Hello,

We train drivers and pilots with VR headsets and want to add real motion. We need a spherical motion simulator: one person sits strapped in a ball that turns on a base on the floor, and works a steering wheel and pedals. We plan on 12 a year.

The ball must turn without limit about any axis, from any attitude, at 180 degrees a second, with a rider of up to 120 kg. After a stop command it should stand still within 2 seconds. The instructor must see the rider at all times. Riders' leg lengths differ by about 200 mm. Riding time adds up to two hours before we have a longer break.

Our rooms allow 2.2 m of height and a circle 2.7 m across with the door shut. They are indoors, at 10 to 35 °C. The whole machine should weigh about 500 kg. There is a 400 V three-phase 16 A socket; count on 8 kW from it.

Stops and door interlock must meet ISO 13849-1, category 3, PL d. Nobody may get a finger drawn in while it runs: no opening over 12 mm beside the drives. One operator must be able to bring the rider upright within a minute, even in a power cut.

Each machine may cost us 60,000 euros to build. Our builder is a sheet-metal and machining shop with two fitters and a workshop crane. He will pay for a mould only where we use the part by the hundred each year.

Please tell us what you would propose.

Regards

The designer's answer:

**Any axis, from any attitude**

This line of the brief settles the layout. Three nested rings with a motor on each pivot are the obvious answer, but when two of their axes line up, one direction of turn is lost. They also need slip rings. So the ball gets no pivots: it lies by its own weight on driven wheels, and no cable joins it to the base.

A plain tyre would resist every turn across its own rolling direction. An omni wheel carries free rollers on its rim and lets the ball slide sideways. Three wheels always share the load, where a fourth could lift off. I set their contact normals square to each other, which puts the contacts asin(1/√3) = 35.3° below the equator, and lay each axle parallel to the next normal. Each wheel then has a rotation of its own. Contacts at 45° would carry 18 per cent less load, but the normals would no longer be square.

Rider and pedals set the size. The pedal base's front lower edge lies 808 mm from the centre, and frame and shell take 48 mm more. A 1.7 m ball is too small for that; I take 1.8 m, with its centre 1,080 mm up.

**A shell that is also the track**

The instructor has to see in, and the wheels may run anywhere, so the shell is clear and carries them. Two moulded halves would need a large mould for 24 pieces a year, which the builder won't pay for. Twelve equal spherical pentagons make 144 a year from one form. They are polycarbonate, formed, then routed and drilled.

I estimate the ball at 370 kg empty. With 120 kg inside, a wheel presses with 490 × 9.81 / (3 sin 35.3°) = 2.78 kN, on a patch of about 17 mm radius. In a 16 mm shell that bends to 3 × 1.37 × 2,775 / (2π × 16²) × (ln(66.6/17) + 0.616) = 14 MPa, less about 2 MPa of compression from the curvature. Polycarbonate bears about 14 MPa for good at rest, but less under repeated load. At 12 mm the same sum gives 23 MPa. At 20 mm the ball gains about 47 kg. So it is 16 mm, and three jacks lift the ball off its wheels between rides.

Panels grow more than the aluminium frame: 42 × 10⁻⁶ × 15 K × 560 mm = 0.35 mm at a corner screw. The fixed panels' 14 mm holes therefore leave 2 mm of urethane round each screw's 10 mm step. Heads lie about 1 mm under the running surface.

Under the seams run 30 ribs of 6061 aluminium, 90 × 6 mm, with braces across the panels. They are laser cut, rolled, and screwed from outside to plates under their joints, so no wheel runs over a weld. In the ball only the floor's carrier is welded: a keel, side beams and two hoops of 60 × 25 mm bar.

**Torque at the ball**

At 180 degrees a second a 254 mm wheel turns at 30 × 900 / 127 = 213 rpm. A 10:1 gearbox asks 2,130 rpm of a motor rated at 2,200. Its 12 N m give 12 × 10 × 0.92 = 110 N m at the wheel and 110 × 900 / 127 = 780 N m at the ball. Even with nobody inside, that needs a friction of 870 / 2,100 = 0.41 when one wheel drives alone; I expect 0.6 from urethane on polycarbonate. When all three turn the empty ball about the vertical, one way round each takes 870 N off another's load. That asks 870 / 1,230 = 0.71, so the control must limit the torque there.

The rider sits behind and below the centre. Three 12 kg steel discs ahead and above oppose him with 36 × 9.81 × 0.65 = 230 N m, and come off singly for light riders. A rider of 120 kg still leaves about 300 N m to the drives.

Each wheel has two staggered rows of five rollers, so one row covers the other's gaps. The tread is urethane rubber of 78 Shore A, 19 mm thick at the middle, cured on an aluminium core. At 360 a year it earns a mould. Needle bearings carry each roller on a 12 mm pin, clamped between two 10 mm plates.

The wheel overhangs its bearings, so that its through screws come out on the free side when a roller is changed. Under full drive I estimate up to 3.6 kN on a roller. On the far row that gives the shaft 3.6 kN × 96.5 mm = 347 N m at the first bearing, or 83 MPa in 35 mm of 42CrMo4. That bearing takes 3.6 × 143.5 / 47 = 11 kN, against about 15 kN static for a 6207. A right-angle gearbox lets the motor lie within the pod. Motor with brake and encoder, gearbox, amplifiers and safety parts are bought.

**A door that the wheels roll over**

The door is one of the twelve panels, so nothing may stand outside it. Its hinge pin lies inside, 864 mm from the centre, and a swan neck 30 mm thick reaches round the surround. A spring washer presses the arm on a friction washer, set to 28 N m; a 10° lean asks about 15 N m. Two acetal wedges lift the shut door into line and hook its top and bottom corners under the surround. A guard lock holds the far corner, with room round its bolt so that a wheel on the door doesn't load it.

**Base and wiring**

Three like arms of 50 × 50 × 2 mm steel tube are welded and then joined by two 6 mm plates and six fitted bolts. Each carries a drive on an aluminium deck. Covers are 1.5 mm aluminium, embossed on the turret press. The collars round the wheels (36 a year) and the air ducts (24) are printed, since neither earns a mould.

Mains and bus cables run along the arms from amplifier to amplifier. In the ball, leads are clipped to floor and hoop. Two 40 Ah batteries in series feed it, and both stops and the door lock reach a safety relay on two channels, those in the ball by safety radio.

**Putting it together**

The arms are joined first, with their bolt holes reamed in place, and then take the drives, trays, liners and covers. The frame grows outward from its welded carrier, and the cockpit goes in through the doorway. Two top panels stay off while the crane lowers the ball by two eyes. For service the ball stands on its jacks; a roller comes out at the rear of its wheel.

**Check against the brief**

- Unlimited turn at 180 degrees a second: to be tested for grip. Nothing stops the ball, and 2,200 rpm give 186 degrees a second.
- Stop within 2 s: to be tested. With an estimated inertia of 183 kg m² and the heaviest rider, 183 × 3.14 / (780 − 300) = 1.2 s.
- Rider in view: missed in some attitudes. The shell is clear all round, but when the seat's back turns to the instructor it hides most of the rider. A camera on the front hoop, above the steel discs, must send the rider's picture by radio to the instructor's screen.
- Leg length: met. Seat and pedals each shift 120 mm, 240 mm together. Riders who sit over 970 mm high need the seat one step forward for head room, which leaves them 200 mm.
- Two hours: to be tested. 40 Ah / 16.8 A = 2.4 h with computer, steering wheel and fans at full load.
- Height: met in use, 1.98 m running and 2.0 m on the jacks. Lowering the ball into its base takes more than 2.2 m, so that must be done in a higher room. The whole machine then needs a way over 2.1 m wide and 2.0 m high to yours; have you one?
- Floor circle: met, 2.42 m for the base; the stop box lies beside it on its lead.
- 10 to 35 °C: the bushes take the growth; to be tested. The computer's 350 W warm the fans' 55 m³ of air an hour by about 19 K, so the ball's heat at 35 °C must be worked out; it may need larger fans.
- Mass: missed. My sum is about 575 kg against 500. The panels make a third of it, and thinner ones would be overstressed. Can you accept the extra weight?
- Supply: to be tested. Full torque at full speed about one wheel's axis is 780 × 3.14 = 2.45 kW, but all three motors at full rating would reach 8.1 kW. So the control must hold the ball to 180 degrees a second; then they give it at most √3 × 900 × 3.14 = 4.9 kW, with the amplifiers limited to 900 N m.
- PL d: not shown; it must be worked out for the whole circuit, the amplifiers' safe functions included, and then tested. The safety relay, the safety radios and the door lock are bought with that rating.
- Finger gap: missed. Between wheel collars and ball it is 8 mm as set, still to be tested under full drive, and wider on the jacks with the drives off. But ball and liner stand 15 to 83 mm apart, where the turning ball can draw a hand in; a lip along each pod's edges must close that to 12 mm. The pods are also open below, with 100 mm under their skirts, where the brake levers are reached. A sheet must close each pod below and leave no gap over 12 mm, round jack and cables too, with a locked flap for the levers, whose key hangs by the stop box; cooling is then to be tested.
- Rescue: half a turn at 10 degrees a second takes 18 s, and a 48 V battery feeds it in a power cut. To be tested, and so is the rescue by the brake levers, through their locked flaps, should a drive fail.
- 60,000 euros: not costed; parts and hours are still to be priced. One panel form, laser-cut strips, three like arms and printed small parts serve it.

The weak spots stay open. Under full drive with the heaviest rider I expect about 16 MPa in a panel for moments, and more at its edges, so edges and holes are checked for crazing at each service. The arms' side-tube welds see reversing load and are inspected then too. Before anyone rides, the stress at the panels' edges and the fatigue of panels and welds must be worked out, and a panel must last in a rolling test at full load, edges included; thicker parts would add mass. The door's edge may stand 3 to 4 mm proud at full speed, which uses up half the collar gap. The open door is no handhold: 300 N on its far corner sinks it by an estimated 20 to 30 mm. A handle on the frame beside the doorway must hold the rider instead, its screws worked out for 120 kg.

The model that follows has none of these changes yet. I hold back its release for the pod sheets and lips, the handle, the camera, the proof of panels and welds, the sums on heat, PL d and cost, and your answers on the weight and the way in; only the limits on speed and torque can wait, since they lie in the control.

design.py (build123d, millimetres) builds the pieces and their assembly, and ends with product, the parts list, where each made piece names the folder of its shop programs. Its other words: bodies: what moves as one, the first standing still; joins: how the copies of a body hold; joints: a tree, each at 0 in the pose drawn; stops: copies that meet at the end of a range; couples: gears, screws, belts and cables; cables: drawn only; order: each copy with the way it comes from, and how far; show: about six seconds of the product at work; carries: the load of its use; yearly: how many are made in a year; spec: the ratings, loads, sizes and flows of such a product; drives: what moves each axis; tools: tool points with their payload. Part 1 of 5:

FILE: design.py
"""One-seat spherical motion simulator: a clear ball that lies on three driven omni wheels."""

from functools import cache
from math import acos, asin, atan, atan2, cos, degrees, dist, hypot, radians, sin, sqrt, tan

from build123d import *


# ---- Ball. Its own axes: x ahead, y to the rider's left, z up, about its centre.
BALL_R, BALL_Z = 900, 1080
HEADING, PITCH, ROLL = 66, 4, 7
# The wheels run on the clear shell itself, which is thick enough to carry them between the ribs. Between rides the ball stands on its jacks
PANEL_T, SEAM_GAP, HINGE_GAP = 16, 3, 7
SHELL_IN = BALL_R - PANEL_T
EDGE_TILT = degrees(atan(2 / (1 + sqrt(5))))  # from a pentagon's middle to the middle of an edge
CORNER_TILT = degrees(atan(tan(radians(EDGE_TILT)) / cos(radians(36))))  # and to a corner
HALF_SEAM = 90 - EDGE_TILT - CORNER_TILT
SEAM_SCREW_STEP, SEAM_SCREW_ASIDE, CORNER_SCREW_IN, BRACE_SCREW_STEP = 9.5, 1.55, 1.8, 12.5  # degrees on the ball
# The panel screws tighten on their steps, with 8 N m, and only rubber presses the polycarbonate
STEP_D, STEP_L, STEP_HEAD, WASHER_RIM = 10, PANEL_T - 3.5, (18, 3), 0.5
PANEL_THREAD, DOOR_THREAD = 5.8, 9
DRILL_CONE = tan(radians(90 - 118 / 2))  # the seats keep the drill's cone
# A urethane bush round each step hands the panel's thrust on to the frame, and gives as the panel grows
PANEL_HOLE, DOOR_HOLE, PANEL_BORE = 14, 10.05, 20  # the door is located by bare steps; its threads are spotted through its holes

# ---- Frame of the ball: rolled strips, screwed from outside to plates under their joints, so that no wheel runs over a weld
FRAME_T, RIB_W, BRACE_W, SPOKE_W = 6, 90, 70, 60
RIB_R, BRACE_R = (sqrt(SHELL_IN**2 - (w / 2) ** 2) for w in (RIB_W, BRACE_W))  # a strip's edges touch the panel; the spokes are rolled as the braces are
RIB_IN, BRACE_IN = RIB_R - FRAME_T, BRACE_R - FRAME_T
NODE_IN = RIB_W / 2 * tan(radians(30))  # from the middle of a corner plate to its sides
NODE_Z = sqrt(RIB_IN**2 - NODE_IN**2)
JOINT_GAP = 0.3
RIB_HALF = HALF_SEAM - degrees(asin((NODE_IN + JOINT_GAP) / RIB_IN))
BRACE_FOOT = degrees(asin((RIB_W / 2 + JOINT_GAP) / BRACE_IN)) - EDGE_TILT
POINT_TILT = CORNER_TILT - degrees(asin((2 * NODE_IN + JOINT_GAP) / BRACE_IN))
SPOKE_FOOT = degrees(asin((BRACE_W / 2 + JOINT_GAP) / sin(radians(72)) / BRACE_IN))
# Two M6 hold each end of a strip, at these degrees from the middle of its joint
RIB_SCREWS, POINT_SCREWS, FOOT_SCREWS, SPOKE_SCREWS = (2.7, 4.7), (5, 6.5), (5.3, 8.5), (3.7, 5.7)
FRAME_SINK, FRAME_SUNK = 13.8, 0.18  # the mouth of a countersink, and the head under it
NODE_ARM_W, NODE_T, NODE_ARM_END, NODE_FILLET = 38, 12, 15, 8  # the plates under the corners and the spokes' feet
LAP_W, LAP_T, LAP_END = 60, 8, 1  # the rolled plates under the braces, which end so many degrees past their screws
SHOE_SCREWS = (15, 22)  # degrees along the brace, either side of a cross beam
PANEL_STEP_R = RIB_R / cos(radians(SEAM_SCREW_ASIDE)) + STEP_D / 2 * tan(radians(SEAM_SCREW_ASIDE))
TAPE_W, TAPE_T, DOOR_SEAL_W, TAPE_PUNCH = 14, 1, 20, 9  # the tape beds the panels' edges under a wheel; the door shuts on a wider one
SILL_PAD, SILL_PAD_AT = (110, 22, 0.5), (-1.5, 23)  # on the lowest rib of the doorway: degrees along it, and from its middle line
SPLICE_SCREWS, SPLICE_ASIDE, SPLICE_T = (6.9, 8.4, 9.9), 13, 20  # the brace over the door's hinge has six M5 in a longer plate
VENT_W, VENT_FROM, VENT_TO = 8, 1.2, 8.3  # air slots under the seams, in degrees along a rib
HOOP_W, HOOP_T, HOOP_TO = 60, 25, 60.5  # an arc ahead and one behind, each to so many degrees above and below the equator
HOOP_IN = BRACE_IN - HOOP_T
HOOP_SCREWS, HOOP_TAP = [2.5 + k * BRACE_SCREW_STEP for k in range(-1, 3)], 16  # degrees along a brace, and the depth of their holes
SURROUND_T, SURROUND_IN, SURROUND_SCREWS = 20, RIB_IN - 25, (-14, 0, 14)

# ---- Door
DOOR_OPEN, DOOR_STOP = 62, 95
PIVOT = (60, -862)  # inside the shell, since the wheels run over the door
PIN_D, BOSS_R, NECK_R, ARM_KNEE, FRICTION_T = 10, 11, 112, 60, 1
NECK_T, PAD_T = 30, 16  # the open door's weight twists the neck, and lowers its far corner by about 4
ARM_H = BRACE_W - 2 * FRICTION_T  # between a thrust washer and a friction washer, set to 28 N m; a lean of 10 degrees turns the door with 15
HINGE_BOLT_L, SPRING_T = 130, 2.5
BUSH_D, BUSH_PLAY, BUSH_PROUD = 16, 0.04, 2  # a bush slides in the upper lug, so that bolt and spring squeeze the arm and not the fork
PAD_TO, PAD_SCREWS, PAD_ASIDE = 17, (6, 10.5, 15), 1.2  # degrees from the hinge seam; 300 N on the open door's corner puts 1 kN on a screw
PAD_R = sqrt(SHELL_IN**2 - (ARM_H / 2) ** 2)
DOOR_STEP_R = PAD_R / cos(radians(PAD_ASIDE)) + STEP_D / 2 * tan(radians(PAD_ASIDE))
LUG_T, LUG_FROM, LUG_ROOT, BLOCK_END, BLOCK_T, BLOCK_FILLET = 20, -22, 86, 145, 30, 6  # the hinge block, from the middle of its seam
LUG_SCREWS, BLOCK_SCREWS, BLOCK_ASIDE = (-10, 30), (6.3, 8.4), 22  # across the rib, and in degrees along the brace
LATCH_CASE, LATCH_FROM, LATCH_SCREWS = (160, 40, 30), 97, ((5, 55), 13)  # a guard lock, whose front lies so far from the corner's axis
LATCH_PLATE, LATCH_PLATE_FROM = (85, 40, 15), 22  # sets the lock below the door's surround
LATCH_TOP = NODE_Z - NODE_T - LATCH_PLATE[2]
LATCH_AT, LATCH_BOLT_Z, LATCH_BOLT_D, LATCH_THROW = 76, LATCH_TOP - LATCH_CASE[2] / 2, 12, 24
RELEASE_HOLE = 10  # takes the release key, whose hook then draws the door out
KEEPER_HOLE, KEEPER_SLOT = 13, 19  # the slot lets the door hang 3 high or low
KEEPER_GIVE = 5  # more room on the slot's outer side, so that a wheel on the door doesn't press the keeper on the bolt
KEEPER_WINDOW, KEEPER_WINDOW_Z = (KEEPER_HOLE + KEEPER_GIVE, KEEPER_SLOT, KEEPER_HOLE / 2), LATCH_BOLT_Z + KEEPER_GIVE / 2
KEEPER_FROM, KEEPER_T, KEEPER_W, KEEPER_LOW, KEEPER_SCREWS = 108, 25, 60, LATCH_BOLT_Z - 18, 18
ACTUATOR = (30, 54, 4)
KEEPER_TILT = degrees(asin((KEEPER_FROM + KEEPER_T / 2) / SHELL_IN))
KEEPER_R = sqrt(SHELL_IN**2 - (KEEPER_W / 2) ** 2 - (KEEPER_T / 2) ** 2)
# Two dovetail wedges lift the door into line as it shuts, and hook its top and bottom corners under the surround
WEDGE_AT, WEDGE_SCREWS, WEDGE_TO = 12, (4.8, 7.2), 8  # degrees along the seam from its middle, and into the door
WEDGE_T, WEDGE_HEEL, WEDGE_TIP, WEDGE_FILLET, WEDGE_THREAD, WEDGE_TAP = 20, 24, 14, 5, 16, 24  # the screws are tightened with 1.5 N m
WEDGE_FACE, WEDGE_LEAD = (40, 4), (30, 15)  # the face above and below the surround's edge; length and angle of the lead-in
LAND_W, LAND_SLOPE = 4, 30  # the surround's inner edge is chamfered along the wedges' way in
LAND_DEEP = LAND_W * tan(radians(LAND_SLOPE))
WEDGE_R = sqrt(SHELL_IN**2 - (WEDGE_T / 2) ** 2)

# ---- Cockpit
FLOOR_Z, FLOOR_T = -530, 6
FLOOR_OUTLINE = [(-615, 260), (60, 260), (630, 170)]
FLOOR_WINDOWS = ((-487, 115, 126, 150), (-135, 125, 110, 130), (460, 78, 250, 84))  # place and size, either side of the keel, under computer, seat and pedals
BEAM_W, BEAM_H, BEAM_WALL, OUTRIGGER_WALL, OUTRIGGER_TO = 60, 40, 6, 3, 255
BEAM_TOP = FLOOR_Z - FLOOR_T
KEEL_SCREWS, CROSS_SCREW, FLOOR_WAYS = (-590, -300, 110, 350, 600), 230, ((-225, 110), (-225, -110))
FLOOR_WAY_D = 40  # for the leads of batteries and fans
# x, z of the cushion's middle, the way it faces, half width, height of the bolster, thickness
SEAT_ROWS = [(-140, -352, 80, 215, 25, 45), (-175, -345, 85, 240, 70, 68), (-270, -355, 85, 255, 140, 66), (-440, -372, 76, 255, 190, 52),
             (-585, -305, 46, 250, 200, 58), (-650, -135, 22, 245, 130, 72), (-662, 45, 7, 240, 78, 80), (-648, 190, -2, 265, 148, 78),
             (-628, 295, -8, 225, 80, 78), (-604, 385, -12, 150, 36, 76), (-578, 480, -16, 135, 28, 70), (-568, 520, -18, 95, 12, 44)]
SEAT_MIDDLE, SEAT_BASE_L, SEAT_BASE_H, SEAT_HALF, SEAT_UNDER = -370, 340, 55, 200, FLOOR_Z + 90
SEAT_BOLTS, SEAT_BOLT_Z = 130, SEAT_UNDER + 13
SEAT_STEP, SEAT_PLACES = 40, 4  # the seat stands in the rearmost; each step forward also gives 25 more room under the hoop
# In the rearmost place a rider who sits 965 high has 56 to the pad, and a body moves 50 in its harness. Who sits over 970 rides a step forward, and 1000 is the limit
HEAD_PAD, HEAD_PAD_T = (32, 60), 12  # degrees up the rear hoop
SEAT_TRAVEL = (SEAT_PLACES - 1) * SEAT_STEP
BRACKET_MIDDLE, BRACKET_L = SEAT_MIDDLE + SEAT_TRAVEL / 2, SEAT_BASE_L + SEAT_TRAVEL
BRACKET_T, BRACKET_FOOT, BRACKET_TOP, BRACKET_BOLT, BRACKET_SPAN, HEAD_WAY = 6, 55, SEAT_BOLT_Z + 13, 36, 340, 15  # each bolt goes through an outrigger
STOP_W, STOP_T, STOP_SCREWS = 70, 5, 20  # the bracket of the rider's stop
STOP_FROM, STOP_POST, STOP_ASIDE, STOP_TO, STOP_Z, STOP_HOLE = 220, 285, 325, 355, -260, 22.5  # under the left hand, 510 from the shoulder
STRAP_W, STRAP_T, STRAP_ASIDE, STRAP_SLOT_Z, LAP_SLOT_Z, ANCHOR_RISE = 50, 3, 55, 280, -295, 4
EYE_R, EYE_WIRE, SHACKLE_R, SHACKLE_WIRE, EYE_BOLT_L = 14, 4, 16, 3.5, 70
ANCHOR_IN = 2.5  # from the middle of the hoop, so that the eyes clear the panel
CROTCH_SLOT, CROTCH_SCREW = -230, -262
RAIL_RISE, RAIL_DROP, RAIL_FROM, RAIL_TO = 24, 150, 226, 830  # the control rail rises to the front hoop
RAIL_W, RAIL_H, RAIL_SLOT, RAIL_WALL, RAIL_WEB = 60, 45, 10, 4, 14
CHEEK_T, CHEEK_EDGE, RAIL_BOLTS, RAIL_WASHER_T = 8, 16, (702, 812), 2  # 500 N on the steering wheel asks 3.3 kN of a bolt that grips 5.6
RAIL_HOOP_BOLTS = (7, 12.5, 15.5)  # degrees above the ball's equator
GUSSET_FROM, GUSSET_DEEP, GUSSET_T, GUSSET_SCREWS = 640, 95, 18, (725, 755)
BOX_FROM, BOX_TO, BOX_HALF, BOX_TOP, BOX_LOW, BOX_T = 222, 527, 70, 75, -40, 2
BULKHEADS, BULKHEAD_T, BOX_SCREWS, ROOF_SCREWS = (240, 510), 15, (-28, 55), 48
SHELF_T, SHELF_BEND_R, SHELF_KNEE, SHELF_BOLT, SHELF_L, SHELF_SCREWS = 10, 15, 195, 300, 180, (60, 150)
STEER_AT, STEER_RISE, STEER_R, STEER_GRIP = (60, 0, 150), 35, 118, 16
# height above the shelf, rear, front and half width of the steering wheel's base
STEER_ROWS = [(0, 84, 228, 66), (30, 68, 230, 84), (75, 52, 224, 100), (130, 70, 216, 94), (180, 118, 210, 68), (206, 152, 200, 38)]
PEDAL_AT, PEDAL_ASIDE, PEDAL_TRAVEL, PEDAL_BOLTS = (455, FLOOR_Z + 28), 65, 15, ((300, 135), (580, 135))
PEDAL_PLACES = (0, -60, -120)  # with the seat's steps, 760 to 1000 from hip to pedal
# Three discs balance a rider of 55 to 85 kg, by the seat's place, and a lighter one takes fewer; 120 kg leave 300 N m of the drives' 780
WEIGHT_RISE, WEIGHT_D, WEIGHT_T, WEIGHT_GAP, WEIGHT_FROM, WEIGHT_BAR_D = 30, 320, 20, 12, 604, 20
WEIGHT_TO = WEIGHT_FROM + 3 * WEIGHT_T + 2 * WEIGHT_GAP
HAND_SLOT, HAND_SLOT_AT = (100, 30), 105  # a disc weighs 12 kg
COLLAR_D, SPACER_D, BAR_SEAT_L, TOMMY_D = 36, 50, 70, 10
COLLAR_END = sqrt(HOOP_IN**2 - (BAR_SEAT_L / 2) ** 2) - HOOP_T
PLY_T, DISC_D, DISC_AT, TAB_TOP, TAB_FROM, TAB_SCREWS = 12, 360, 556, 310, 185, (215, 280)
HOLDER_BOLTS = (44.5, 48.5)  # degrees above the ball's equator
CASE_FOOT_T = 4
COMPUTER, COMPUTER_AT = (280, 300, 80), (-420, 0)
BATTERY, BATTERY_AT, BATTERY_POLES = (197, 165, 170), (200, 125), (55, 55, 16, 5)  # the usual 40 Ah case; its poles' place, diameter and height
HOLD_T, HOLD_TOE, HOLD_FOOT, HOLD_LIP, HOLD_PLAY, BATTERY_PAD_T = 2, 25, 24, 20, 0.2, 3  # a bracket at each end presses it on a rubber pad
CLIP_WAY, CLIP_ASIDE, FLOOR_CLIPS, HOOP_CLIPS = (26, 9), 172, (20, 215, 480), (-28, -17, -6, 194, 205)
SENSOR_BOARD, SENSOR_AT = (70, 90), (-200, 0)
BALL_RADIO, BALL_RADIO_AT = (60, 90, 35), (-75, 0)
MAGNET, MAGNET_RISE = (30, 10), 237.5  # over the first pod's sensor when the ball is level and the door stands midway between two pods
# Two fans under the computer blow its warm air out through two seams, 55 m3 an hour, and fresh air follows through the others
FAN, FAN_T, FAN_BORE, FAN_SCREWS, FAN_AT = 80, 25, 76, 71.5, (-370, 105)
DUCT_WALL, DUCT_FLANGE, DUCT_MOUTH, DUCT_NECK, DUCT_SEAL_T = 4, (88, 12), (272, 16), 20, 2

# ---- Omni wheel and drive. Their own axes: z along the axle toward the gearbox, x away from the ball
DIP = degrees(asin(1 / sqrt(3)))  # the three contact normals stand square to each other, so each wheel has a rotation of its own
WHEEL_R, ROLLERS, ROW_Z = 127, 5, 30
# The tread is urethane rubber of 78 Shore A, 19 thick, which spreads a wheel's load on the shell
ROLLER_AT, ROLLER_L, ROLLER_EDGE, SQUEEZE = 94, 84, 4, 2.9
ROLLER_R = WHEEL_R - ROLLER_AT
ROLLER_END_R = sqrt(WHEEL_R**2 - (ROLLER_L / 2) ** 2) - ROLLER_AT
CORE_R, CORE_END_R, CORE_MIDDLE, CORE_BORE = 14, 13, 48, 14
CORE_GROOVES, CORE_GROOVE = (-17, 17), (3, 1)  # key the tread to the primed core
AXLE_D, AXLE_L, AXLE_PINCH, AXLE_NOSE = 12, 112, 0.02, (3.5, 4.5)
GROOVE_HALF = 51.2  # to the middle of the ball mill, whose round end stops the axle's nose
# One roller takes up to 3.6 kN across and 1.5 kN along its axle; HK 1216-2RS bears 7.3 kN and AXK 1226 bears 30
NEEDLE, NEEDLE_PRESS, NEEDLE_SUNK, THRUST, ROLLER_FLOAT = (18, 16), 0.04, 0.3, (26, 4), 0.5
SHELL_DENT = 2.5  # the shell gives under a wheel, which stands so much further in, to carry the ball at its height and clear of collars and liners
WHEEL_OUT = ROLLER_AT + sqrt((BALL_R + ROLLER_R - SQUEEZE - SHELL_DENT) ** 2 - ROW_Z**2)  # from the ball's centre to a wheel's
PLATE_R, PLATE_T, POCKET_HALF, POCKET_PLAY, POCKET_CORNER = 118, 10, (ROLLER_L + ROLLER_FLOAT) / 2 + THRUST[1], 1.5, 2
# A roller is changed in place, with the ball on its jacks and the pod's cover off: the hub's screws come out on the wheel's free side,
# the row's lug screws follow, its outer plate is drawn back 13, and the roller lifts out at the rear of the wheel
LUG_BOLT_R, HUB_BOLT_R = 102, 42
HUB_D, SPIGOT_D, NOSE_D = 108, 56, 47
B6207 = (35, 72, 17)
SHAFT_D, SHAFT_COLLAR, SHAFT_TAIL = 35, 44, 30
BEARING_Z, BEARING_FLOAT = (58, 105), 0.3
HUB_END, OUTPUT_D, OUTPUT_END = -ROW_Z - PLATE_T, 55, 230
SHAFT_FROM, SHAFT_TO = HUB_END + 1, OUTPUT_END - 1  # a cap at each end draws hub and gearbox against the bearings
HUB_KEY, TAIL_KEY = (10, 8, 56, 5, 5), (8, 7, 50, 4, 179)  # DIN 6885 A: width, height, length, depth of seat, place
CAP_D, CAP_T = 50, 6
HOUSING_FROM, HOUSING_D, LIP_D, FLANGE_Z, FLANGE_D, GEARBOX_Z = 54, 90, 64, 114, 150, 130
GEARBOX, GEARBOX_BOLT_R, GEAR_RATIO, MOTOR_CLOCK = 120, 62, 10, 15
MOTOR_AT, MOTOR_SIDE, MOTOR_PILOT, MOTOR_PCD, MOTOR_SHAFT = 160, 130, 110, 145, 22  # the usual 130 mm servo flange
CLAMP_D, CLAMP_L, CLAMP_ASIDE = 56, 24, 18
MOTOR_L, BRAKE_L, ENCODER_L = 155, 45, 28
LEVER_D, LEVER_L, KNOB_D, LEVER_CLOCK = 8, 150, 24, -60  # the brake's hand release, reached under the skirt
FACE_T, FACE_R, STAY_T, STAY_FROM, STAY_FOOT, STAY_ASIDE = 20, 80, 12, 50, 126, 70  # the stays run up to the housing's flange
FACE_HALF, FACE_FLARE = 90, 20  # the face widens below its round top, to ease the welds at the stays' ends
FACE_WINDOW, FACE_WINDOW_AT = (150, 92), 205

# ---- Base. An arm's own axes: x outward, z up from the floor.
ARMS = (-90, 30, 150)
POD_HALF, COVER_T, SKIRT_Z = 242, 1.5, 100
TOE, KNEE, PEAK, CRADLE, HEEL = (1185, SKIRT_Z), (1037, 702), (902, 790), (600, 386), (141, 184)
PEAK_DIP = 26
TREAD_CELL, TREAD_BARS, TREAD_PITCH, TREAD = 48, 5, 8.5, (34, 2.5, 1)
COVER_SCREWS, COVER_SCREW_Z = (210, 760, 1050), 135
SWITCH_AT, SWITCH_HOLE = (957, 466), (90, 34)
LINER_T, LINER_SUNK, LINER_HALF = 2.5, 8, 239.5  # the black liner that shuts each pod toward the ball
LINER_FROM, LINER_TO, LINER_FLAT, LINER_LIP = 11.5, 66.4, 5, 20  # degrees from straight below the middle of the pod's curve; a flat and a lip follow
LINER_RIB_T, LINER_RIB_DEEP, LINER_FOOT_X, LINER_SCREWS = 6, 36, 320, (350, 390)
WHEEL_WINDOW, JACK_WINDOW = 228, 100
NIP_GAP, NIP_WALL, NIP_BOSS = 8, 4, (16, 16)  # a collar round each wheel keeps fingers out of its nip
NIP_LEAD = (3, 2)  # width and height of the chamfer round its rim, on which the door's edge can't catch
AERIAL, AERIAL_AT, HOME_SENSOR, HOME_AT = (20, 150, 2), 61, (20, 40, 8), 32  # stuck under the first liner, at these degrees
TUBE, TUBE_WALL, TUBE_Z = 50, 2, 140
SLEEVE_D, RIVET_NUT, ARM_CLIPS, ARM_CLIP_WAY = 16, (7, 12), (280, 560), (30, 13)
TUBE_Y = POD_HALF - COVER_T - TUBE / 2
TUBE_TOP = TUBE_Z + TUBE / 2
CROSS_TUBES = (168, 760, 1083)
FEET = [(CROSS_TUBES[2], -207), (CROSS_TUBES[2], 207), (CROSS_TUBES[0], 0)]
POST, POST_LOW, FOOT_D = 30, 66, 80
# Three jacks lift the ball 18, off the wheels, for parking and to change a roller
JACK_AT, JACK_L, JACK_PAD, JACK_CLEAR, JACK_HOLE = 400, 180, (80, 16), 15, 18
CENTRE_T, CENTRE_HOLE, CENTRE_BOLTS = 6, 240, 130  # a plate above and one below keep the arms from tipping outward
FIT_D, FIT_L, FIT_HEAD = 11, 80, (17, 6.4)  # DIN 609 M10, k6 in holes reamed H7 on assembly
DECK_T, DECK_HALF, DECK_BOLT_X = 15, 150, 1010  # only the deck's outer end reaches the side tubes
DECK_BOLT_ASIDE = 85  # its inner bolts go through the cross tube, close to the bracket's foot
DECK_TOP = TUBE_TOP + DECK_T
DECK_RIB_Y, DECK_RIB_DEEP, DECK_RIB_NOSE = -48, 35, 10  # a rib under the deck carries the bracket's outer corner
DECK_RIB_X = (795, 905, 1000, 1050)  # its inner end, the stretch that has the full depth, and its outer end
RESISTOR, RESISTOR_AT = (40, 150, 30), (875, 135)  # over a window of the deck, away from the electronics
DECK_BAYS = ((RESISTOR_AT[0], 130, 110), (915, 130, -115))  # middle, length and inner edge; they let cooling air up into the pod
DECK_FROM, DECK_END, DECK_TONGUE = CROSS_TUBES[1] - TUBE / 2, 1045, (-75, 70)  # only a tongue before the bracket reaches the outer tube
GLANDS = (((1017, 43), 25), ((1017, 162), 12))  # place and thread, for the supply cable and the stop button's lead
SUPPLY_D, LEAD_D = 18, 6
FACE_L = (BALL_Z - DECK_TOP - (WHEEL_OUT + FLANGE_Z) * sin(radians(DIP))) / cos(radians(DIP))
TRAY_X, TRAY_T, TRAY_HALF, TRAY_H, TRAY_FOOT, TRAY_BOLTS = 985, 3, 193.5, 440, 60, (-130, -20, 110)
TRAY_LIP, TRAY_LIP_FROM, LIP_SCREW_Z = 24, 20, -17
DIN_RAIL = (35, 27, 7.5, 1)  # EN 60715: width, width of its back, height, thickness
RAILS = {"Lower rail": (170, 105, 115), "Upper rail": (114, 133, 268)}  # length, and place on the tray
LOWER, UPPER = (y for _, _, y in RAILS.values())
# Width, height and depth as the catalogues give them, and place on the tray (across, up from the deck)
UNITS = {"Servo amplifier": (200, 240, 100, -90, 156), "Mains filter": (230, 70, 45, -57, 390), "Safety radio": (50, 40, 40, -145, 322), "Backup supply": (110, 150, 110, 132, 115),
         "Terminal block": (41, 60, 50, 43, LOWER), "Power supply": (62, 124, 117, 99, LOWER), "Fuse terminal": (12, 60, 60, 138, LOWER), "Safety relay": (45, 101, 120, 167.5, LOWER),
         "Circuit breaker": (54, 85, 75, 105, UPPER), "Contactor": (45, 77, 86, 163, UPPER), "Rescue contactor": (45, 77, 86, 105, UPPER)}
SCREWED_UNITS, RAIL_UNITS = list(UNITS)[:4], list(UNITS)[4:]
LYING_UNITS, RESCUE_UNITS = ("Mains filter", "Safety radio"), ("Backup supply", "Rescue contactor")  # with their ears left and right; on the second pod's tray
EAR, EAR_IN = 12, 20
TRAY_WAY, TRAY_WAYS, GROMMET_LIP = (124, 32), (Pos(48, 214) * Rot(0, 0, 90), Pos(-15, 322)), 3
TRAY_WINDOW = (170, 220)  # behind the amplifier, which covers it
LID_T, LID_DEEP, LID_SCREWS, LID_NOTCH = 1, 172, (60, 280), (-165, 12, 150)  # shuts in the 400 V gear; the notch passes the earth wire
LID_SLOT, LID_SLOT_PITCH, LID_SLOT_COUNT, LID_SLOT_ROWS = (4, 60), 14, 22, (55, 400)
CONTROL_BOARD, CONTROL_AT = (100, 80), (135, 388)
CONTROL_PLUGS = {"supply": (-42, 22), "relay": (-32, -31), "bus": (-43, 2), "home": (36, -10), "aerial": (26, 29)}
SENSOR_PLUGS = {"computer": (-25, 0), "rider stop": (25, 12), "door": (-25, -26)}
LOCK_T, LUG_RING_T, LUG_L = 1, 0.8, 16
TAB_H, COVER_TAB, FRAME_TAB_Y = 14, (1104, 241), -130  # earth tabs
BOARD_T, BOARD_HOLE_IN, STANDOFF_H = 1.6, 5, 10

# ---- Standard parts
PITCHES = {3: 0.5, 4: 0.7, 5: 0.8, 6: 1, 8: 1.25, 10: 1.5, 16: 2, 20: 2.5}
CLEAR = {3: 3.4, 4: 4.5, 5: 5.5, 6: 6.6, 8: 9, 10: 11}
CAP_HEADS = {3: (5.5, 2.5), 4: (7, 3), 5: (8.5, 4), 6: (10, 5), 8: (13, 6), 10: (16, 8)}  # ISO 4762: head, key
BUTTON_HEADS = {4: (7.6, 2.2, 2.5), 5: (9.5, 2.75, 3), 6: (10.5, 3.3, 4)}  # ISO 7380: head, height, key
NUTS = {6: (10, 7), 8: (13, 9.2), 10: (16, 11.4), 16: (24, 8), 20: (30, 24)}  # across flats, height
EDGE_BREAK = 0.3
TAPPING, TAPPING_PILOT = (4.2, 13), 3.4
ON_BASE = (Align.CENTER, Align.CENTER, Align.MIN)
HANGING = (Align.CENTER, Align.CENTER, Align.MAX)


def polar(r, angle):
    return r * cos(radians(angle)), r * sin(radians(angle))


def frame(origin=(0, 0, 0), x=(1, 0, 0), z=(0, 0, 1)):
    return Plane(origin, x_dir=x, z_dir=z).location


def way(place, local=(0, 0, 1)):
    """A direction of that place, as seen from outside it."""
    return (place * Pos(*local)).position - place.position


def spot(place, *point):
    return (place * Pos(*point)).position


def flat(points, z=0):
    return [Pos(x, y, z) for x, y in points]


def turned(profile):
    """The solid that an outline of (radius, z) sweeps about z."""
    with BuildPart() as part:
        with BuildSketch(Plane.XZ):
            Polygon(*profile, align=None)
        revolve(axis=Axis.Z)
    return part.part


def ring(bore, outside, length):
    return turned([(bore / 2, 0), (outside / 2, 0), (outside / 2, length), (bore / 2, length)])


def drill(places, d, depth):
    """Holes in the piece being built, each from its place down along that place's z."""
    with Locations(*places):
        Hole(d / 2, depth)


def countersink(places, d, mouth, depth):
    """As drill, with a 90 degree cone that is so wide at the place; it runs on a little, to clear a curved face."""
    tool = turned([(0, -depth), (d / 2, -depth), (d / 2, (d - mouth) / 2), (mouth / 2 + 0.5, 0.5), (0, 0.5)])
    with Locations(*places):
        add(tool, mode=Mode.SUBTRACT)


FLIP = Rot(180, 0, 0)

# ================================================================ Shell and frame of the ball
# A pentagon's frame has z through its middle and x toward the corner that its brace runs to.
EDGES = [Rot(0, 0, 36 + 72 * k) * Rot(0, EDGE_TILT, 0) * Rot(0, 0, 90) for k in range(5)]  # x along the seam, y into the panel
CORNERS = [Rot(0, 0, 72 * k) * Rot(0, CORNER_TILT, 0) for k in range(5)]
HINGE_EDGE, SILL_EDGE = 2, 1


def seam_holes(side):
    return [Rot(0, k * SEAM_SCREW_STEP, 0) * Rot(-side * SEAM_SCREW_ASIDE, 0, 0) for k in (-1, 0, 1)]


NODE_HOLES = [Rot(0, 0, 120 * k) * Rot(0, -CORNER_SCREW_IN, 0) for k in range(3)]
BRACE_HOLES = [Rot(0, k * BRACE_SCREW_STEP, 0) for k in range(-2, 3)]
PANEL_HOLES = [edge * hole for edge in EDGES for hole in seam_holes(1)] + [corner * NODE_HOLES[0] for corner in CORNERS] + BRACE_HOLES
PAD_HOLES = [Rot(0, along - EDGE_TILT, 0) * Rot(side * PAD_ASIDE, 0, 0) for along in PAD_SCREWS for side in (-1, 1)]
KEEPER_HOLES = [Rot(0, -KEEPER_TILT, 0) * Pos(0, side * KEEPER_SCREWS, -KEEPER_SCREWS**2 / 2 / BALL_R) for side in (-1, 1)]
DOOR_HOLES = PAD_HOLES + [CORNERS[0] * hole for hole in KEEPER_HOLES]
WEDGE_SEAMS = [EDGES[HINGE_EDGE + side] * Rot(0, side * WEDGE_AT, 0) for side in (-1, 1)]
WEDGE_HOLES = [seam * Rot(-angle, 0, 0) * Pos(0, 0, WEDGE_R - DOOR_STEP_R) for seam in WEDGE_SEAMS for angle in WEDGE_SCREWS]
PANEL_EDGE_GAPS = [SEAM_GAP / 2] * 5
DOOR_EDGE_GAPS = [HINGE_GAP if k == HINGE_EDGE else SEAM_GAP / 2 for k in range(5)]


def at_radius(holes, r):
    return [hole * Pos(0, 0, r) for hole in holes]


PANEL_SEAT_R, DOOR_SEAT_R = (r + STEP_L - WASHER_RIM + (PANEL_BORE - STEP_HEAD[0]) / 2 * DRILL_CONE for r in (PANEL_STEP_R, DOOR_STEP_R))  # at the cone's rim
DOOR_RELEASE = CORNERS[0] * Pos(-LATCH_AT, 0, BALL_R)


def pentagon(gaps, holes, hole, seat):
    low = -(PANEL_BORE - hole) / 2 * DRILL_CONE
    bore = turned([(0, -PANEL_T), (hole / 2, -PANEL_T), (hole / 2, low), (PANEL_BORE / 2, 0), (PANEL_BORE / 2, PANEL_T), (0, PANEL_T)])
    with BuildPart() as panel:
        Sphere(BALL_R, rotation=(0, 90, 0))
        Sphere(SHELL_IN, rotation=(0, 90, 0), mode=Mode.SUBTRACT)
        for edge, gap in zip(EDGES, gaps):
            split(bisect_by=Plane(spot(edge, 0, gap, 0), z_dir=way(edge, (0, 1, 0))))
        with Locations(*at_radius(holes, seat)):
            add(bore, mode=Mode.SUBTRACT)
    return panel.part


def make_panel():
    return pentagon(PANEL_EDGE_GAPS, PANEL_HOLES, PANEL_HOLE, PANEL_SEAT_R)


def make_door_panel():
    with BuildPart() as door:
        add(pentagon(DOOR_EDGE_GAPS, WEDGE_HOLES + DOOR_HOLES, DOOR_HOLE, DOOR_SEAT_R))
        drill([DOOR_RELEASE], RELEASE_HOLE, 2 * PANEL_T)
    return door.part


def rolled_strip(r, width, thick, start, end):
    """A strip rolled about y, from one angle to the other; z is angle 0 and x is ahead."""
    with BuildPart() as strip:
        with BuildSketch(Plane((0, 0, 0), x_dir=(0, 1, 0), z_dir=way(Rot(0, start, 0), (1, 0, 0)))):
            with Locations((0, r - thick / 2)):
                Rectangle(width, thick)
        revolve(axis=Axis.Y, revolution_arc=end - start)
    return strip.part


def strip_end(tilt, turn):
    """The plane of a slanted end, which faces into the strip."""
    return Plane((0, 0, 0), z_dir=way(Rot(0, tilt, 0) * Rot(0, 0, turn), (1, 0, 0)))


def along_strip(angles, aside=0):
    """Holes so many degrees along a strip: on its middle line, or in pairs beside it."""
    return [Rot(0, angle, 0) * Pos(0, y, 0) for angle in angles for y in sorted({-aside, aside})]


RIB_HOLES = seam_holes(1) + seam_holes(-1)
TAPE_HOLES = along_strip((-SEAM_SCREW_STEP, 0, SEAM_SCREW_STEP))
TAPE_SINK = 9
RIB_SINK = TAPE_SINK - 2 * TAPE_T
VENTS = [(-VENT_TO, -VENT_FROM), (VENT_FROM, VENT_TO)]
# The countersunk holes of the frame's screws
RIB_END_HOLES = along_strip([side * (HALF_SEAM - angle) for side in (-1, 1) for angle in RIB_SCREWS])
SURROUND_HOLES = [hole * Pos(0, (RIB_W - SURROUND_T) / 2, 0) for hole in along_strip(SURROUND_SCREWS)]
LUG_TILT = degrees(asin((BRACE_W + LUG_T) / 2 / RIB_IN))
LUG_HOLES = [hole * Pos(0, -y, 0) for hole in along_strip((-LUG_TILT, LUG_TILT)) for y in LUG_SCREWS]
POINT_HOLES = along_strip([CORNER_TILT - angle for angle in POINT_SCREWS])
FOOT_HOLES = along_strip([angle - EDGE_TILT for angle in FOOT_SCREWS])
MIDDLE_HOLES = along_strip((-SPOKE_SCREWS[0], SPOKE_SCREWS[0]))
SPLICE_HOLES = along_strip([CORNER_TILT - angle for angle in SPLICE_SCREWS], SPLICE_ASIDE)
RIB_SINKS = {"Seam rib": RIB_END_HOLES, "Crossed rib": RIB_END_HOLES + TAPE_HOLES[1:2], "Door rib": RIB_END_HOLES + SURROUND_HOLES,
             "Hinge rib": RIB_END_HOLES + SURROUND_HOLES + LUG_HOLES}
BRACE_SINKS = {"Brace": FOOT_HOLES + POINT_HOLES, "Hinge brace": along_strip([angle - EDGE_TILT for angle in BLOCK_SCREWS], BLOCK_ASIDE) + POINT_HOLES,
               "Hoop brace": FOOT_HOLES + along_strip(HOOP_SCREWS) + POINT_HOLES, "Top brace": FOOT_HOLES + MIDDLE_HOLES + POINT_HOLES,
               "Spliced brace": FOOT_HOLES + MIDDLE_HOLES, "Floor brace": FOOT_HOLES + MIDDLE_HOLES + along_strip(SHOE_SCREWS) + POINT_HOLES}
SPOKE_SINKS = along_strip(SPOKE_SCREWS) + POINT_HOLES
POINT_CUTS = [(POINT_TILT, 150), (POINT_TILT, 210)]  # the pointed end of a brace or spoke, as tilt and turn


def frame_sinks(holes, r):
    countersink(at_radius(holes, r), CLEAR[6], FRAME_SINK, 2 * FRAME_T)


def seam_strip(r, width, thick, half, vents):
    """A strip along a seam, with its air slots."""
    with BuildPart() as strip:
        add(rolled_strip(r, width, thick, -half, half))
        for ends in vents:
            add(rolled_strip(r + 1, VENT_W, thick + 2, *ends), mode=Mode.SUBTRACT)
            drill(at_radius([Rot(0, end, 0) for end in ends], r), VENT_W, 2 * thick)
    return strip.part


def rib(holes, vents, sinks, tape_holes=TAPE_HOLES):
    with BuildPart() as part:
        add(seam_strip(RIB_R, RIB_W, FRAME_T, RIB_HALF, vents))
        drill(at_radius(holes, RIB_R), 8, 2 * FRAME_T)
        countersink(at_radius(tape_holes, RIB_R), 4, RIB_SINK, 2 * FRAME_T)
        frame_sinks(sinks, RIB_R)
    return part.part


def make_seam_rib():
    return rib(RIB_HOLES, VENTS, RIB_SINKS["Seam rib"])


def make_crossed_rib():
    """Two braces end at its middle, where it has a flat seat for the plate or hoop that joins them."""
    with BuildPart() as part:
        add(rib(RIB_HOLES, VENTS, RIB_SINKS["Crossed rib"], TAPE_HOLES[::2]))
        with Locations((0, 0, BRACE_IN)):
            Box(LAP_W + 2, 2 * RIB_W, FRAME_T, align=HANGING, mode=Mode.SUBTRACT)
    return part.part


def make_door_rib():
    """The door lies toward +y."""
    return rib(seam_holes(-1), [], RIB_SINKS["Door rib"])


def make_hinge_rib():
    return rib(seam_holes(-1), [], RIB_SINKS["Hinge rib"])


def make_corner_plate():
    with BuildPart() as plate:
        with BuildSketch(Plane.XY.offset(NODE_Z)):
            RegularPolygon(2 * NODE_IN, 3, rotation=180)
        extrude(amount=FRAME_T)
        drill(at_radius(NODE_HOLES, RIB_R), 8, 2 * FRAME_T)
        frame_sinks([Location()], NODE_Z + FRAME_T)
    return plate.part


def brace(name):
    with BuildPart() as part:
        add(rolled_strip(BRACE_R, BRACE_W, FRAME_T, BRACE_FOOT, CORNER_TILT))
        for cut in POINT_CUTS:
            split(bisect_by=strip_end(*cut))
        drill(at_radius(BRACE_HOLES, BRACE_R), 8, 2 * FRAME_T)
        frame_sinks(BRACE_SINKS[name], BRACE_R)
    return part.part


def make_brace():
    return brace("Brace")


def make_hinge_brace():
    return brace("Hinge brace")


def make_hoop_brace():
    return brace("Hoop brace")


def make_top_brace():
    return brace("Top brace")


def make_floor_brace():
    return brace("Floor brace")


def make_spliced_brace():
    with BuildPart() as part:
        add(brace("Spliced brace"))
        countersink(at_radius(SPLICE_HOLES, BRACE_R), CLEAR[5], 2.24 * 5, 2 * FRAME_T)
    return part.part


def make_spoke():
    """Its foot is cut for the brace's left side."""
    return spoke(1)


def make_mirrored_spoke():
    return spoke(-1)


def spoke(side):
    with BuildPart() as part:
        add(rolled_strip(BRACE_R, SPOKE_W, FRAME_T, 0, CORNER_TILT))
        for cut in ((SPOKE_FOOT, side * 18), *POINT_CUTS):
            split(bisect_by=strip_end(*cut))
        frame_sinks(SPOKE_SINKS, BRACE_R)
    return part.part


# A gusset has an arm under each strip of its joint, given by its turn about z, the radius of the strip's underside, and the degrees of its screws
RIB_ARMS = [(turn, RIB_IN, RIB_SCREWS) for turn in (0, 120, 240)]
CORNER_ARMS, SPLICE_ARMS = (RIB_ARMS + [(180, BRACE_IN, screws)] for screws in (POINT_SCREWS, SPLICE_SCREWS))
SPOKE_ARMS = [(turn, BRACE_IN, SPOKE_SCREWS[:1]) for turn in (0, 180)] + [(turn, BRACE_IN, SPOKE_SCREWS) for turn in (-72, 72)]
SPOKE_PLATE_Z = BRACE_IN - 0.1


def arm_taps(arms, aside=0):
    return [Rot(0, 0, turn) * hole for turn, r, screws in arms for hole in at_radius(along_strip(screws, aside), r)]


def arm_length(r, screws):
    return round(polar(r, screws[-1])[1]) + NODE_ARM_END


NODE_TAP, EYE_TAP = Pos(0, 0, NODE_Z), Pos(0, 0, SPOKE_PLATE_Z)
SPLICE_TAPS = arm_taps(SPLICE_ARMS[3:], SPLICE_ASIDE)
LATCH_HOLES = [(x, side * LATCH_SCREWS[1]) for x in LATCH_SCREWS[0] for side in (-1, 1)]


def gusset_outline(arms):
    with BuildSketch() as outline:
        for turn, r, screws in arms:
            straight = arm_length(r, screws) - NODE_ARM_W / 2
            with Locations(Rot(0, 0, turn)):
                Rectangle(straight, NODE_ARM_W, align=(Align.MIN, Align.CENTER))
            with Locations(Rot(0, 0, turn) * Pos(straight, 0)):
                Circle(NODE_ARM_W / 2)
        fillet(outline.vertices().sort_by_distance((0, 0, 0))[:len(arms)], NODE_FILLET)
    return outline.sketch


def saddle(outline, top, thick, arms):
    """A flat plate whose top is cut to the undersides of the strips that lie on it."""
    with BuildPart() as part:
        extrude(Plane.XY.offset(top) * outline, amount=-thick)
        for turn, r, _ in arms:
            with Locations(Rot(0, 0, turn)):
                add(rolled_strip(r + thick, 4 * RIB_W, thick, 0, HALF_SEAM), mode=Mode.SUBTRACT)
    return part.part


def gusset(arms, top, thick, taps):
    with BuildPart() as part:
        add(saddle(gusset_outline(arms), top, thick, arms))
        for size, places in taps.items():
            drill(places, size, thick + 1)
    return part.part


CORNER_TAPS = {6: [NODE_TAP, *arm_taps(CORNER_ARMS)]}
LATCH_TAPS = {6: [NODE_TAP, *arm_taps(RIB_ARMS)], 5: [Pos(x, y, NODE_Z) for x, y in LATCH_HOLES]}
SPLICE_PLATE_TAPS = {6: LATCH_TAPS[6], 5: SPLICE_TAPS}
# The middle thread runs on from the brace's. The ball is lifted by two M8 swivel eyes with 20 mm studs, seated there on the bare braces of its two top panels
SPOKE_TAPS = {6: arm_taps(SPOKE_ARMS), 8: [EYE_TAP]}


def make_corner_gusset():
    return gusset(CORNER_ARMS, NODE_Z, NODE_T, CORNER_TAPS)


def make_latch_gusset():
    return gusset(RIB_ARMS, NODE_Z, NODE_T, LATCH_TAPS)


def make_splice_plate():
    return gusset(SPLICE_ARMS, NODE_Z, SPLICE_T, SPLICE_PLATE_TAPS)

def make_spoke_plate():
    return gusset(SPOKE_ARMS, SPOKE_PLATE_Z, NODE_T, SPOKE_TAPS)


CROSS_SCREWS = sorted([0, *(side * angle for side in (-1, 1) for angle in FOOT_SCREWS)])


def lap_plate(screws):
    with BuildPart() as plate:
        add(rolled_strip(BRACE_IN, LAP_W, LAP_T, screws[0] - LAP_END, screws[-1] + LAP_END))
        drill(at_radius(along_strip(screws), BRACE_IN), 6, 2 * LAP_T)
    return plate.part


def make_cross_plate():
    """Joins the feet of two braces under the rib between them."""
    return lap_plate(CROSS_SCREWS)


def make_beam_shoe():
    """Welded to the end of a cross beam."""
    return lap_plate(SHOE_SCREWS)


def tape(width, vents):
    with BuildPart() as part:
        add(seam_strip(RIB_R + TAPE_T, width, TAPE_T, HALF_SEAM - degrees(width / 3 / RIB_R), vents))
        countersink(at_radius(TAPE_HOLES, RIB_R + TAPE_T), 4, TAPE_SINK, 4 * TAPE_T)
        drill(at_radius(RIB_END_HOLES, RIB_R), TAPE_PUNCH, 4 * TAPE_T)
    return part.part


def make_seam_tape():
    """Cut away over the rib's slots and screws once it is stuck on."""
    return tape(TAPE_W, VENTS)


def make_door_seal():
    return tape(DOOR_SEAL_W, [])


def make_sill_pad():
    long, wide, thick = SILL_PAD
    half = degrees(long / 2 / RIB_R)
    return rolled_strip(RIB_R + thick, wide, thick, -half, half)


def on_hoop(rise):
    """On the hoop's inner face, so many degrees above straight ahead; z points at the ball's centre."""
    return Rot(0, -rise, 0) * Pos(HOOP_IN, 0, 0) * Rot(0, -90, 0)


def beside_hoop(rise):
    return polar(HOOP_IN + HOOP_T / 2, rise)


def across_hoop(rise):
    """On the hoop's right side, with z pointing out of it."""
    x, z = beside_hoop(rise)
    return frame((x, -HOOP_W / 2, z), z=(0, -1, 0))


CHEEK_HOLES, HOLDER_HOLES = ([across_hoop(rise) for rise in rises] for rises in (RAIL_HOOP_BOLTS, HOLDER_BOLTS))
ANCHOR, MAGNET_SEAT, MAGNET_TAP = across_hoop(180 - ANCHOR_RISE) * Pos(ANCHOR_IN, 0, 0), on_hoop(MAGNET_RISE), 16
HOOP_TAPS = at_radius(along_strip([90 + angle for angle in CROSS_SCREWS + [side * (EDGE_TILT + at) for side in (-1, 1) for at in HOOP_SCREWS]]), BRACE_IN)
REAR_HOOP_TAPS = [Rot(0, 180, 0) * tap for tap in HOOP_TAPS]


def make_front_hoop():
    with BuildPart() as hoop:
        add(rolled_strip(BRACE_IN, HOOP_W, HOOP_T, 90 - HOOP_TO, 90 + HOOP_TO))
        drill(HOOP_TAPS, 6, HOOP_TAP)
        drill(CHEEK_HOLES + HOLDER_HOLES, CLEAR[8], HOOP_W + 1)
    return hoop.part


def make_rear_hoop():
    with BuildPart() as hoop:
        add(rolled_strip(BRACE_IN, HOOP_W, HOOP_T, -90 - HOOP_TO, HOOP_TO - 90))
        drill(REAR_HOOP_TAPS, 6, HOOP_TAP)
        drill([ANCHOR], CLEAR[10], HOOP_W + 1)
        drill([MAGNET_SEAT], 5, MAGNET_TAP)
    return hoop.part


def make_head_pad():
    return rolled_strip(HOOP_IN, HOOP_W, HEAD_PAD_T, HEAD_PAD[0] - 90, HEAD_PAD[1] - 90)


def make_home_magnet():
    with BuildPart() as magnet:
        Cylinder(MAGNET[0] / 2, MAGNET[1], align=ON_BASE)
        countersink([Pos(0, 0, MAGNET[1])], CLEAR[5], 2.24 * 5, MAGNET[1])
    return magnet.part


SURROUND = Pos(0, RIB_W / 2, 0) * Rot(90, 0, 0)  # on its seam
SURROUND_TAPS = [SURROUND.inverse() * hole for hole in at_radius(SURROUND_HOLES, RIB_IN)]


def surround_outline():
    """Flat, about the ball's centre; its ends lie under the ends of its rib."""
    with BuildSketch() as outline:
        Circle(RIB_IN)
        Circle(SURROUND_IN, mode=Mode.SUBTRACT)
        for side in (-1, 1):
            end = Rot(0, 0, -side * HALF_SEAM)
            split(bisect_by=Plane(spot(end, -side * (NODE_IN + JOINT_GAP), 0, 0), z_dir=way(end, (-side, 0, 0))))
    return outline.sketch


def make_door_surround():
    with BuildPart() as bar:
        extrude(surround_outline(), amount=SURROUND_T)
        Cone(SURROUND_IN + LAND_W, SURROUND_IN - LAND_W, 2 * LAND_DEEP, align=ON_BASE, mode=Mode.SUBTRACT)
        drill(SURROUND_TAPS, 6, HOOP_TAP)
    return bar.part


# ================================================================ Door hinge and latch
CENTRE_FROM_PIVOT = (-PIVOT[0], -PIVOT[1])
DOOR_SHUT = Rot(0, 0, -90 - EDGE_TILT) * frame(x=(0, -1, 0), z=(1, 0, 0))
ARM_HOLES = [Pos(*CENTRE_FROM_PIVOT) * DOOR_SHUT * hole for hole in at_radius(PAD_HOLES, PAD_R)]


def neck_meets_pad(neck, pad):
    """Where a circle about the pin crosses one about the ball's centre, on the door's side."""
    apart = hypot(*PIVOT)
    turn = degrees(acos((neck**2 + apart**2 - pad**2) / (2 * neck * apart)))
    return polar(neck, degrees(atan2(-PIVOT[1], -PIVOT[0])) + turn)


def hinge_arm_outline():
    """About the pin, with the door shut: boss, straight arm, swan neck and pad."""
    stop = -PIVOT[1] - sqrt(SURROUND_IN**2 - (ARM_H / 2) ** 2)  # the face that meets the door surround
    out, back = NECK_R + NECK_T, stop + NECK_T
    swung = lambda *points: [Vector(point).rotate(Axis.Z, -DOOR_STOP) for point in points]
    rear = swung((0, BOSS_R), (-ARM_KNEE, back), (-sqrt(out**2 - back**2), back))
    face = swung((-sqrt(NECK_R**2 - stop**2), stop), (-ARM_KNEE, stop), (0, -BOSS_R))
    root, heel = neck_meets_pad(out, PAD_R - PAD_T), neck_meets_pad(NECK_R, PAD_R)
    toe = [Vector(CENTRE_FROM_PIVOT) + Vector(polar(r, 270 - PAD_TO)) for r in (PAD_R - PAD_T, PAD_R)]
    with BuildSketch() as outline:
        with BuildLine():
            Polyline(*rear)
            RadiusArc(rear[-1], root, -out)
            RadiusArc(root, toe[0], PAD_R - PAD_T)
            Line(*toe)
            RadiusArc(toe[1], heel, -PAD_R)
            RadiusArc(heel, face[0], NECK_R)
            Polyline(*face)
            ThreePointArc(face[-1], *swung((BOSS_R, 0)), rear[0])
        make_face()
        for corner in (*face[:2], rear[0], Vector(root)):
            fillet(outline.vertices().sort_by_distance(corner)[0], 9)
    return outline.sketch


def make_hinge_arm():
    with BuildPart() as arm:
        extrude(hinge_arm_outline(), amount=ARM_H / 2, both=True)
        chamfer(arm.edges().filter_by(Plane.XY), EDGE_BREAK)
        Hole(PIN_D / 2)
        drill(ARM_HOLES, 8, PAD_T + 8)
    return arm.part


# The hinge block lies in the frame of its seam: x along the pin, y toward the door.
BLOCK_ARMS = [(0, RIB_IN, [LUG_TILT]), (180, RIB_IN, [LUG_TILT]), (270, BRACE_IN, BLOCK_SCREWS)]
BLOCK_TAPS, BLOCK_TAP = at_radius(LUG_HOLES, RIB_IN) + arm_taps(BLOCK_ARMS[2:], BLOCK_ASIDE), 15
BLOCK_PIN = Pos(BRACE_W / 2 + LUG_T, -PIVOT[0], -PIVOT[1]) * Rot(0, 90, 0)


def hinge_block_outline():
    with BuildSketch() as outline:
        with Locations((0, -LUG_FROM)):
            Rectangle(BRACE_W + 2 * LUG_T, BLOCK_END - LUG_FROM, align=(Align.CENTER, Align.MAX))
            Rectangle(BRACE_W, LUG_ROOT - LUG_FROM, align=(Align.CENTER, Align.MAX), mode=Mode.SUBTRACT)
        fillet(outline.vertices(), BLOCK_FILLET)
    return outline.sketch


def make_hinge_block():
    """Its two lugs lie under the door's rib and its back under the brace, so it joins the two."""
    with BuildPart() as block:
        add(saddle(hinge_block_outline(), RIB_IN, BLOCK_T, BLOCK_ARMS))
        drill(BLOCK_TAPS, 6, BLOCK_TAP)
        drill([BLOCK_PIN], PIN_D, 2 * BRACE_W)
        drill([BLOCK_PIN], BUSH_D, LUG_T + 1)
    return block.part


BUSH_L, PIN_GRIP = LUG_T + BUSH_PROUD, BRACE_W + 2 * LUG_T + BUSH_PROUD
BUSH_R = (BUSH_D - BUSH_PLAY) / 2
BUSH_NOSE = [(BUSH_R - EDGE_BREAK, BUSH_L), (BUSH_R, BUSH_L - EDGE_BREAK)]


def make_hinge_bush():
    return turned([(PIN_D / 2, 0), (PIN_D / 2, BUSH_L), *BUSH_NOSE, (BUSH_R, 0)])


def make_hinge_bolt():
    head, key = CAP_HEADS[PIN_D]
    shank = [(PIN_D / 2 - 0.025, 0), (PIN_D / 2 - 0.025, -PIN_GRIP), (PIN_D / 2, -PIN_GRIP - 1)]
    return screw([(0, PIN_D), (head * 0.45, PIN_D), (head / 2, PIN_D * 0.9), (head / 2, 0), *shank], PIN_D, HINGE_BOLT_L, key, PIN_D)


WEDGE = frame(x=(0, 1, 0), z=(1, 0, 0))  # across its seam
WEDGES = [seam * WEDGE for seam in WEDGE_SEAMS]
WEDGE_TAPS = [WEDGE.inverse() * Rot(-angle, 0, 0) * Pos(0, 0, WEDGE_R) for angle in WEDGE_SCREWS]


def wedge_outline():
    """Flat, about the ball's centre: x into the door, y outward."""
    edge = Vector(RIB_W / 2 - LAND_DEEP, sqrt(SURROUND_IN**2 - (WEDGE_T / 2) ** 2))
    root, knee = (edge + Vector(polar(along, 90 - LAND_SLOPE)) for along in (WEDGE_FACE[0], -WEDGE_FACE[1]))
    nose = knee - Vector(polar(WEDGE_LEAD[0], 90 - LAND_SLOPE + WEDGE_LEAD[1]))
    tip, heel = nose + Vector(WEDGE_TIP, 0), Vector(polar(WEDGE_R - WEDGE_HEEL, 90 - WEDGE_TO))
    with BuildSketch() as outline:
        Polygon(root, knee, nose, tip, heel, polar(BALL_R, 90 - WEDGE_TO), align=None)
        Circle(WEDGE_R, mode=Mode.INTERSECT)
        for corner in (nose, tip, heel):
            fillet(outline.vertices().sort_by_distance(corner)[0], WEDGE_FILLET)
    return outline.sketch


def make_door_wedge():
    with BuildPart() as wedge:
        extrude(wedge_outline(), amount=WEDGE_T / 2, both=True)
        drill(WEDGE_TAPS, 8, WEDGE_TAP)
    return wedge.part


# The latch's pieces lie in the frame of the door's free corner: z through the corner, -x toward the door's middle.
def make_latch_plate():
    long, wide, thick = LATCH_PLATE
    with BuildPart() as plate:
        with BuildSketch(Plane.XY.offset(LATCH_TOP)):
            with Locations((long / 2 - LATCH_PLATE_FROM, 0)):
                RectangleRounded(long, wide, 3)
        extrude(amount=thick)
        drill(flat(LATCH_HOLES, LATCH_TOP), CLEAR[5], thick + 1)
    return plate.part


def make_latch_case():
    long, wide, high = LATCH_CASE
    with BuildPart() as case:
        with Locations((long / 2 - LATCH_FROM, 0, LATCH_TOP)):
            Box(long, wide, high, align=HANGING)
        chamfer(case.edges().filter_by(Axis.Z), 2)
        with Locations((-LATCH_AT, 0, LATCH_BOLT_Z)):
            Cylinder(LATCH_BOLT_D / 2 + 0.05, 44, rotation=(0, 90, 0), mode=Mode.SUBTRACT)
            Box(LATCH_THROW + 8, 8.2, high, align=HANGING, mode=Mode.SUBTRACT)
        drill(flat(LATCH_HOLES, LATCH_TOP), CLEAR[5], high + 1)
        with Locations((-LATCH_AT, 0, LATCH_TOP)):
            Box(6, 6, 25, align=ON_BASE)  # the square of the outside release
        with Locations((-LATCH_FROM + long / 2 - 5, 0, LATCH_TOP - high)):
            Cylinder(10, 6, align=HANGING)  # the rider's escape release, which also stops the drives
    return case.part


def make_latch_bolt():
    """Drawn back, as it is while the door is open."""
    knob = -LATCH_AT + LATCH_THROW / 2
    with BuildPart() as bolt:
        with Locations((knob - 16, 0, LATCH_BOLT_Z)):
            Cylinder(LATCH_BOLT_D / 2, 42, rotation=(0, 90, 0))
        chamfer(bolt.edges().filter_by(GeomType.CIRCLE).sort_by(Axis.X)[0], 2)
        with Locations((knob, 0, LATCH_BOLT_Z)):
            Cylinder(4, 28, align=HANGING)
        with Locations((knob, 0, LATCH_BOLT_Z - 30)):
            Sphere(10)
    return bolt.part


KEEPER_BOLT_HOLE = Pos(-KEEPER_FROM, 0, KEEPER_WINDOW_Z) * Rot(0, 90, 0)
ACTUATOR_HOLES = [(0, side * KEEPER_SCREWS) for side in (-1, 1)]
ACTUATOR_TAPS = [KEEPER_BOLT_HOLE * Pos(*at) for at in ACTUATOR_HOLES]
KEEPER_TAPS = [Rot(0, -KEEPER_TILT, 0) * Pos(0, side * KEEPER_SCREWS, KEEPER_R) for side in (-1, 1)]


def make_keeper():
    with BuildPart() as keeper:
        with Locations((-KEEPER_FROM - KEEPER_T / 2, 0, KEEPER_LOW)):
            Box(KEEPER_T, KEEPER_W, BALL_R - KEEPER_LOW, align=ON_BASE)
        split(bisect_by=Plane(Rot(0, -KEEPER_TILT, 0) * Pos(0, 0, KEEPER_R)), keep=Keep.BOTTOM)
        with BuildSketch(KEEPER_BOLT_HOLE):
            RectangleRounded(*KEEPER_WINDOW)
        extrude(amount=-KEEPER_T, mode=Mode.SUBTRACT)
        drill(KEEPER_TAPS, 8, 20)
        drill(ACTUATOR_TAPS, 4, 12)
    return keeper.part


def make_door_actuator():
    """On the keeper, round the bolt's slot."""
    with BuildPart() as actuator:
        with BuildSketch():
            RectangleRounded(*ACTUATOR[:2], 4)
            RectangleRounded(KEEPER_WINDOW[0] + 1, KEEPER_SLOT + 1, KEEPER_WINDOW[2] + 0.5, mode=Mode.SUBTRACT)
        extrude(amount=ACTUATOR[2])
        countersink([Pos(*at, ACTUATOR[2]) for at in ACTUATOR_HOLES], CLEAR[4], 2.24 * 4, ACTUATOR[2] + 1)
    return actuator.part


# ================================================================ Floor and seat
def bent(inside, thick, radius):
    """The section of a bent sheet, from the corners of the face inside its bends, which all turn right."""
    with BuildSketch() as section:
        with BuildLine():
            FilletPolyline(*inside, radius=radius)
            offset(amount=thick, side=Side.LEFT)
        make_face()
    return section.sketch


def chord(radius):
    """Where the top and the underside of a floor beam meet a ring of that radius."""
    return [sqrt(radius**2 - z**2) for z in (BEAM_TOP, BEAM_TOP - BEAM_H)]


def floor_beam(start, radius, taps):
    """Box tube along x about its own axis, mitred to the ring that it is welded to; at both ends if it has no start."""
    top, low = chord(radius)
    with BuildPart() as beam:
        add(tube(BEAM_W, BEAM_H, BEAM_WALL, start or -top, top))
        for side in (1,) if start else (1, -1):
            split(bisect_by=Plane((side * top, 0, BEAM_H / 2), z_dir=(-side * BEAM_H, 0, top - low)))
        drill([Pos(x, 0, BEAM_H / 2) for x in taps], 6, 2 * BEAM_WALL)
    return beam.part


def make_keel():
    return floor_beam(None, HOOP_IN, KEEL_SCREWS)


def make_cross_beam():
    return floor_beam(BEAM_W / 2, BRACE_IN - LAP_T, [CROSS_SCREW])


OUTRIGGER_BOLT = Pos(SEAT_HALF + BRACKET_BOLT, 0, 0)


def make_outrigger():
    """Carries a corner of the seat. The bolt's head goes in through the lower wall."""
    with BuildPart() as beam:
        add(tube(BEAM_W, BEAM_H, OUTRIGGER_WALL, BEAM_W / 2, OUTRIGGER_TO))
        drill([OUTRIGGER_BOLT * Pos(0, 0, BEAM_H / 2)], CLEAR[8], 2 * BEAM_WALL)
        drill([OUTRIGGER_BOLT * Pos(0, 0, -BEAM_H / 2)], HEAD_WAY, 2 * BEAM_WALL)
    return beam.part


def ear_holes(high, x=0, y=0):
    return [(x, y + side * (high + EAR) / 2) for side in (-1, 1)]
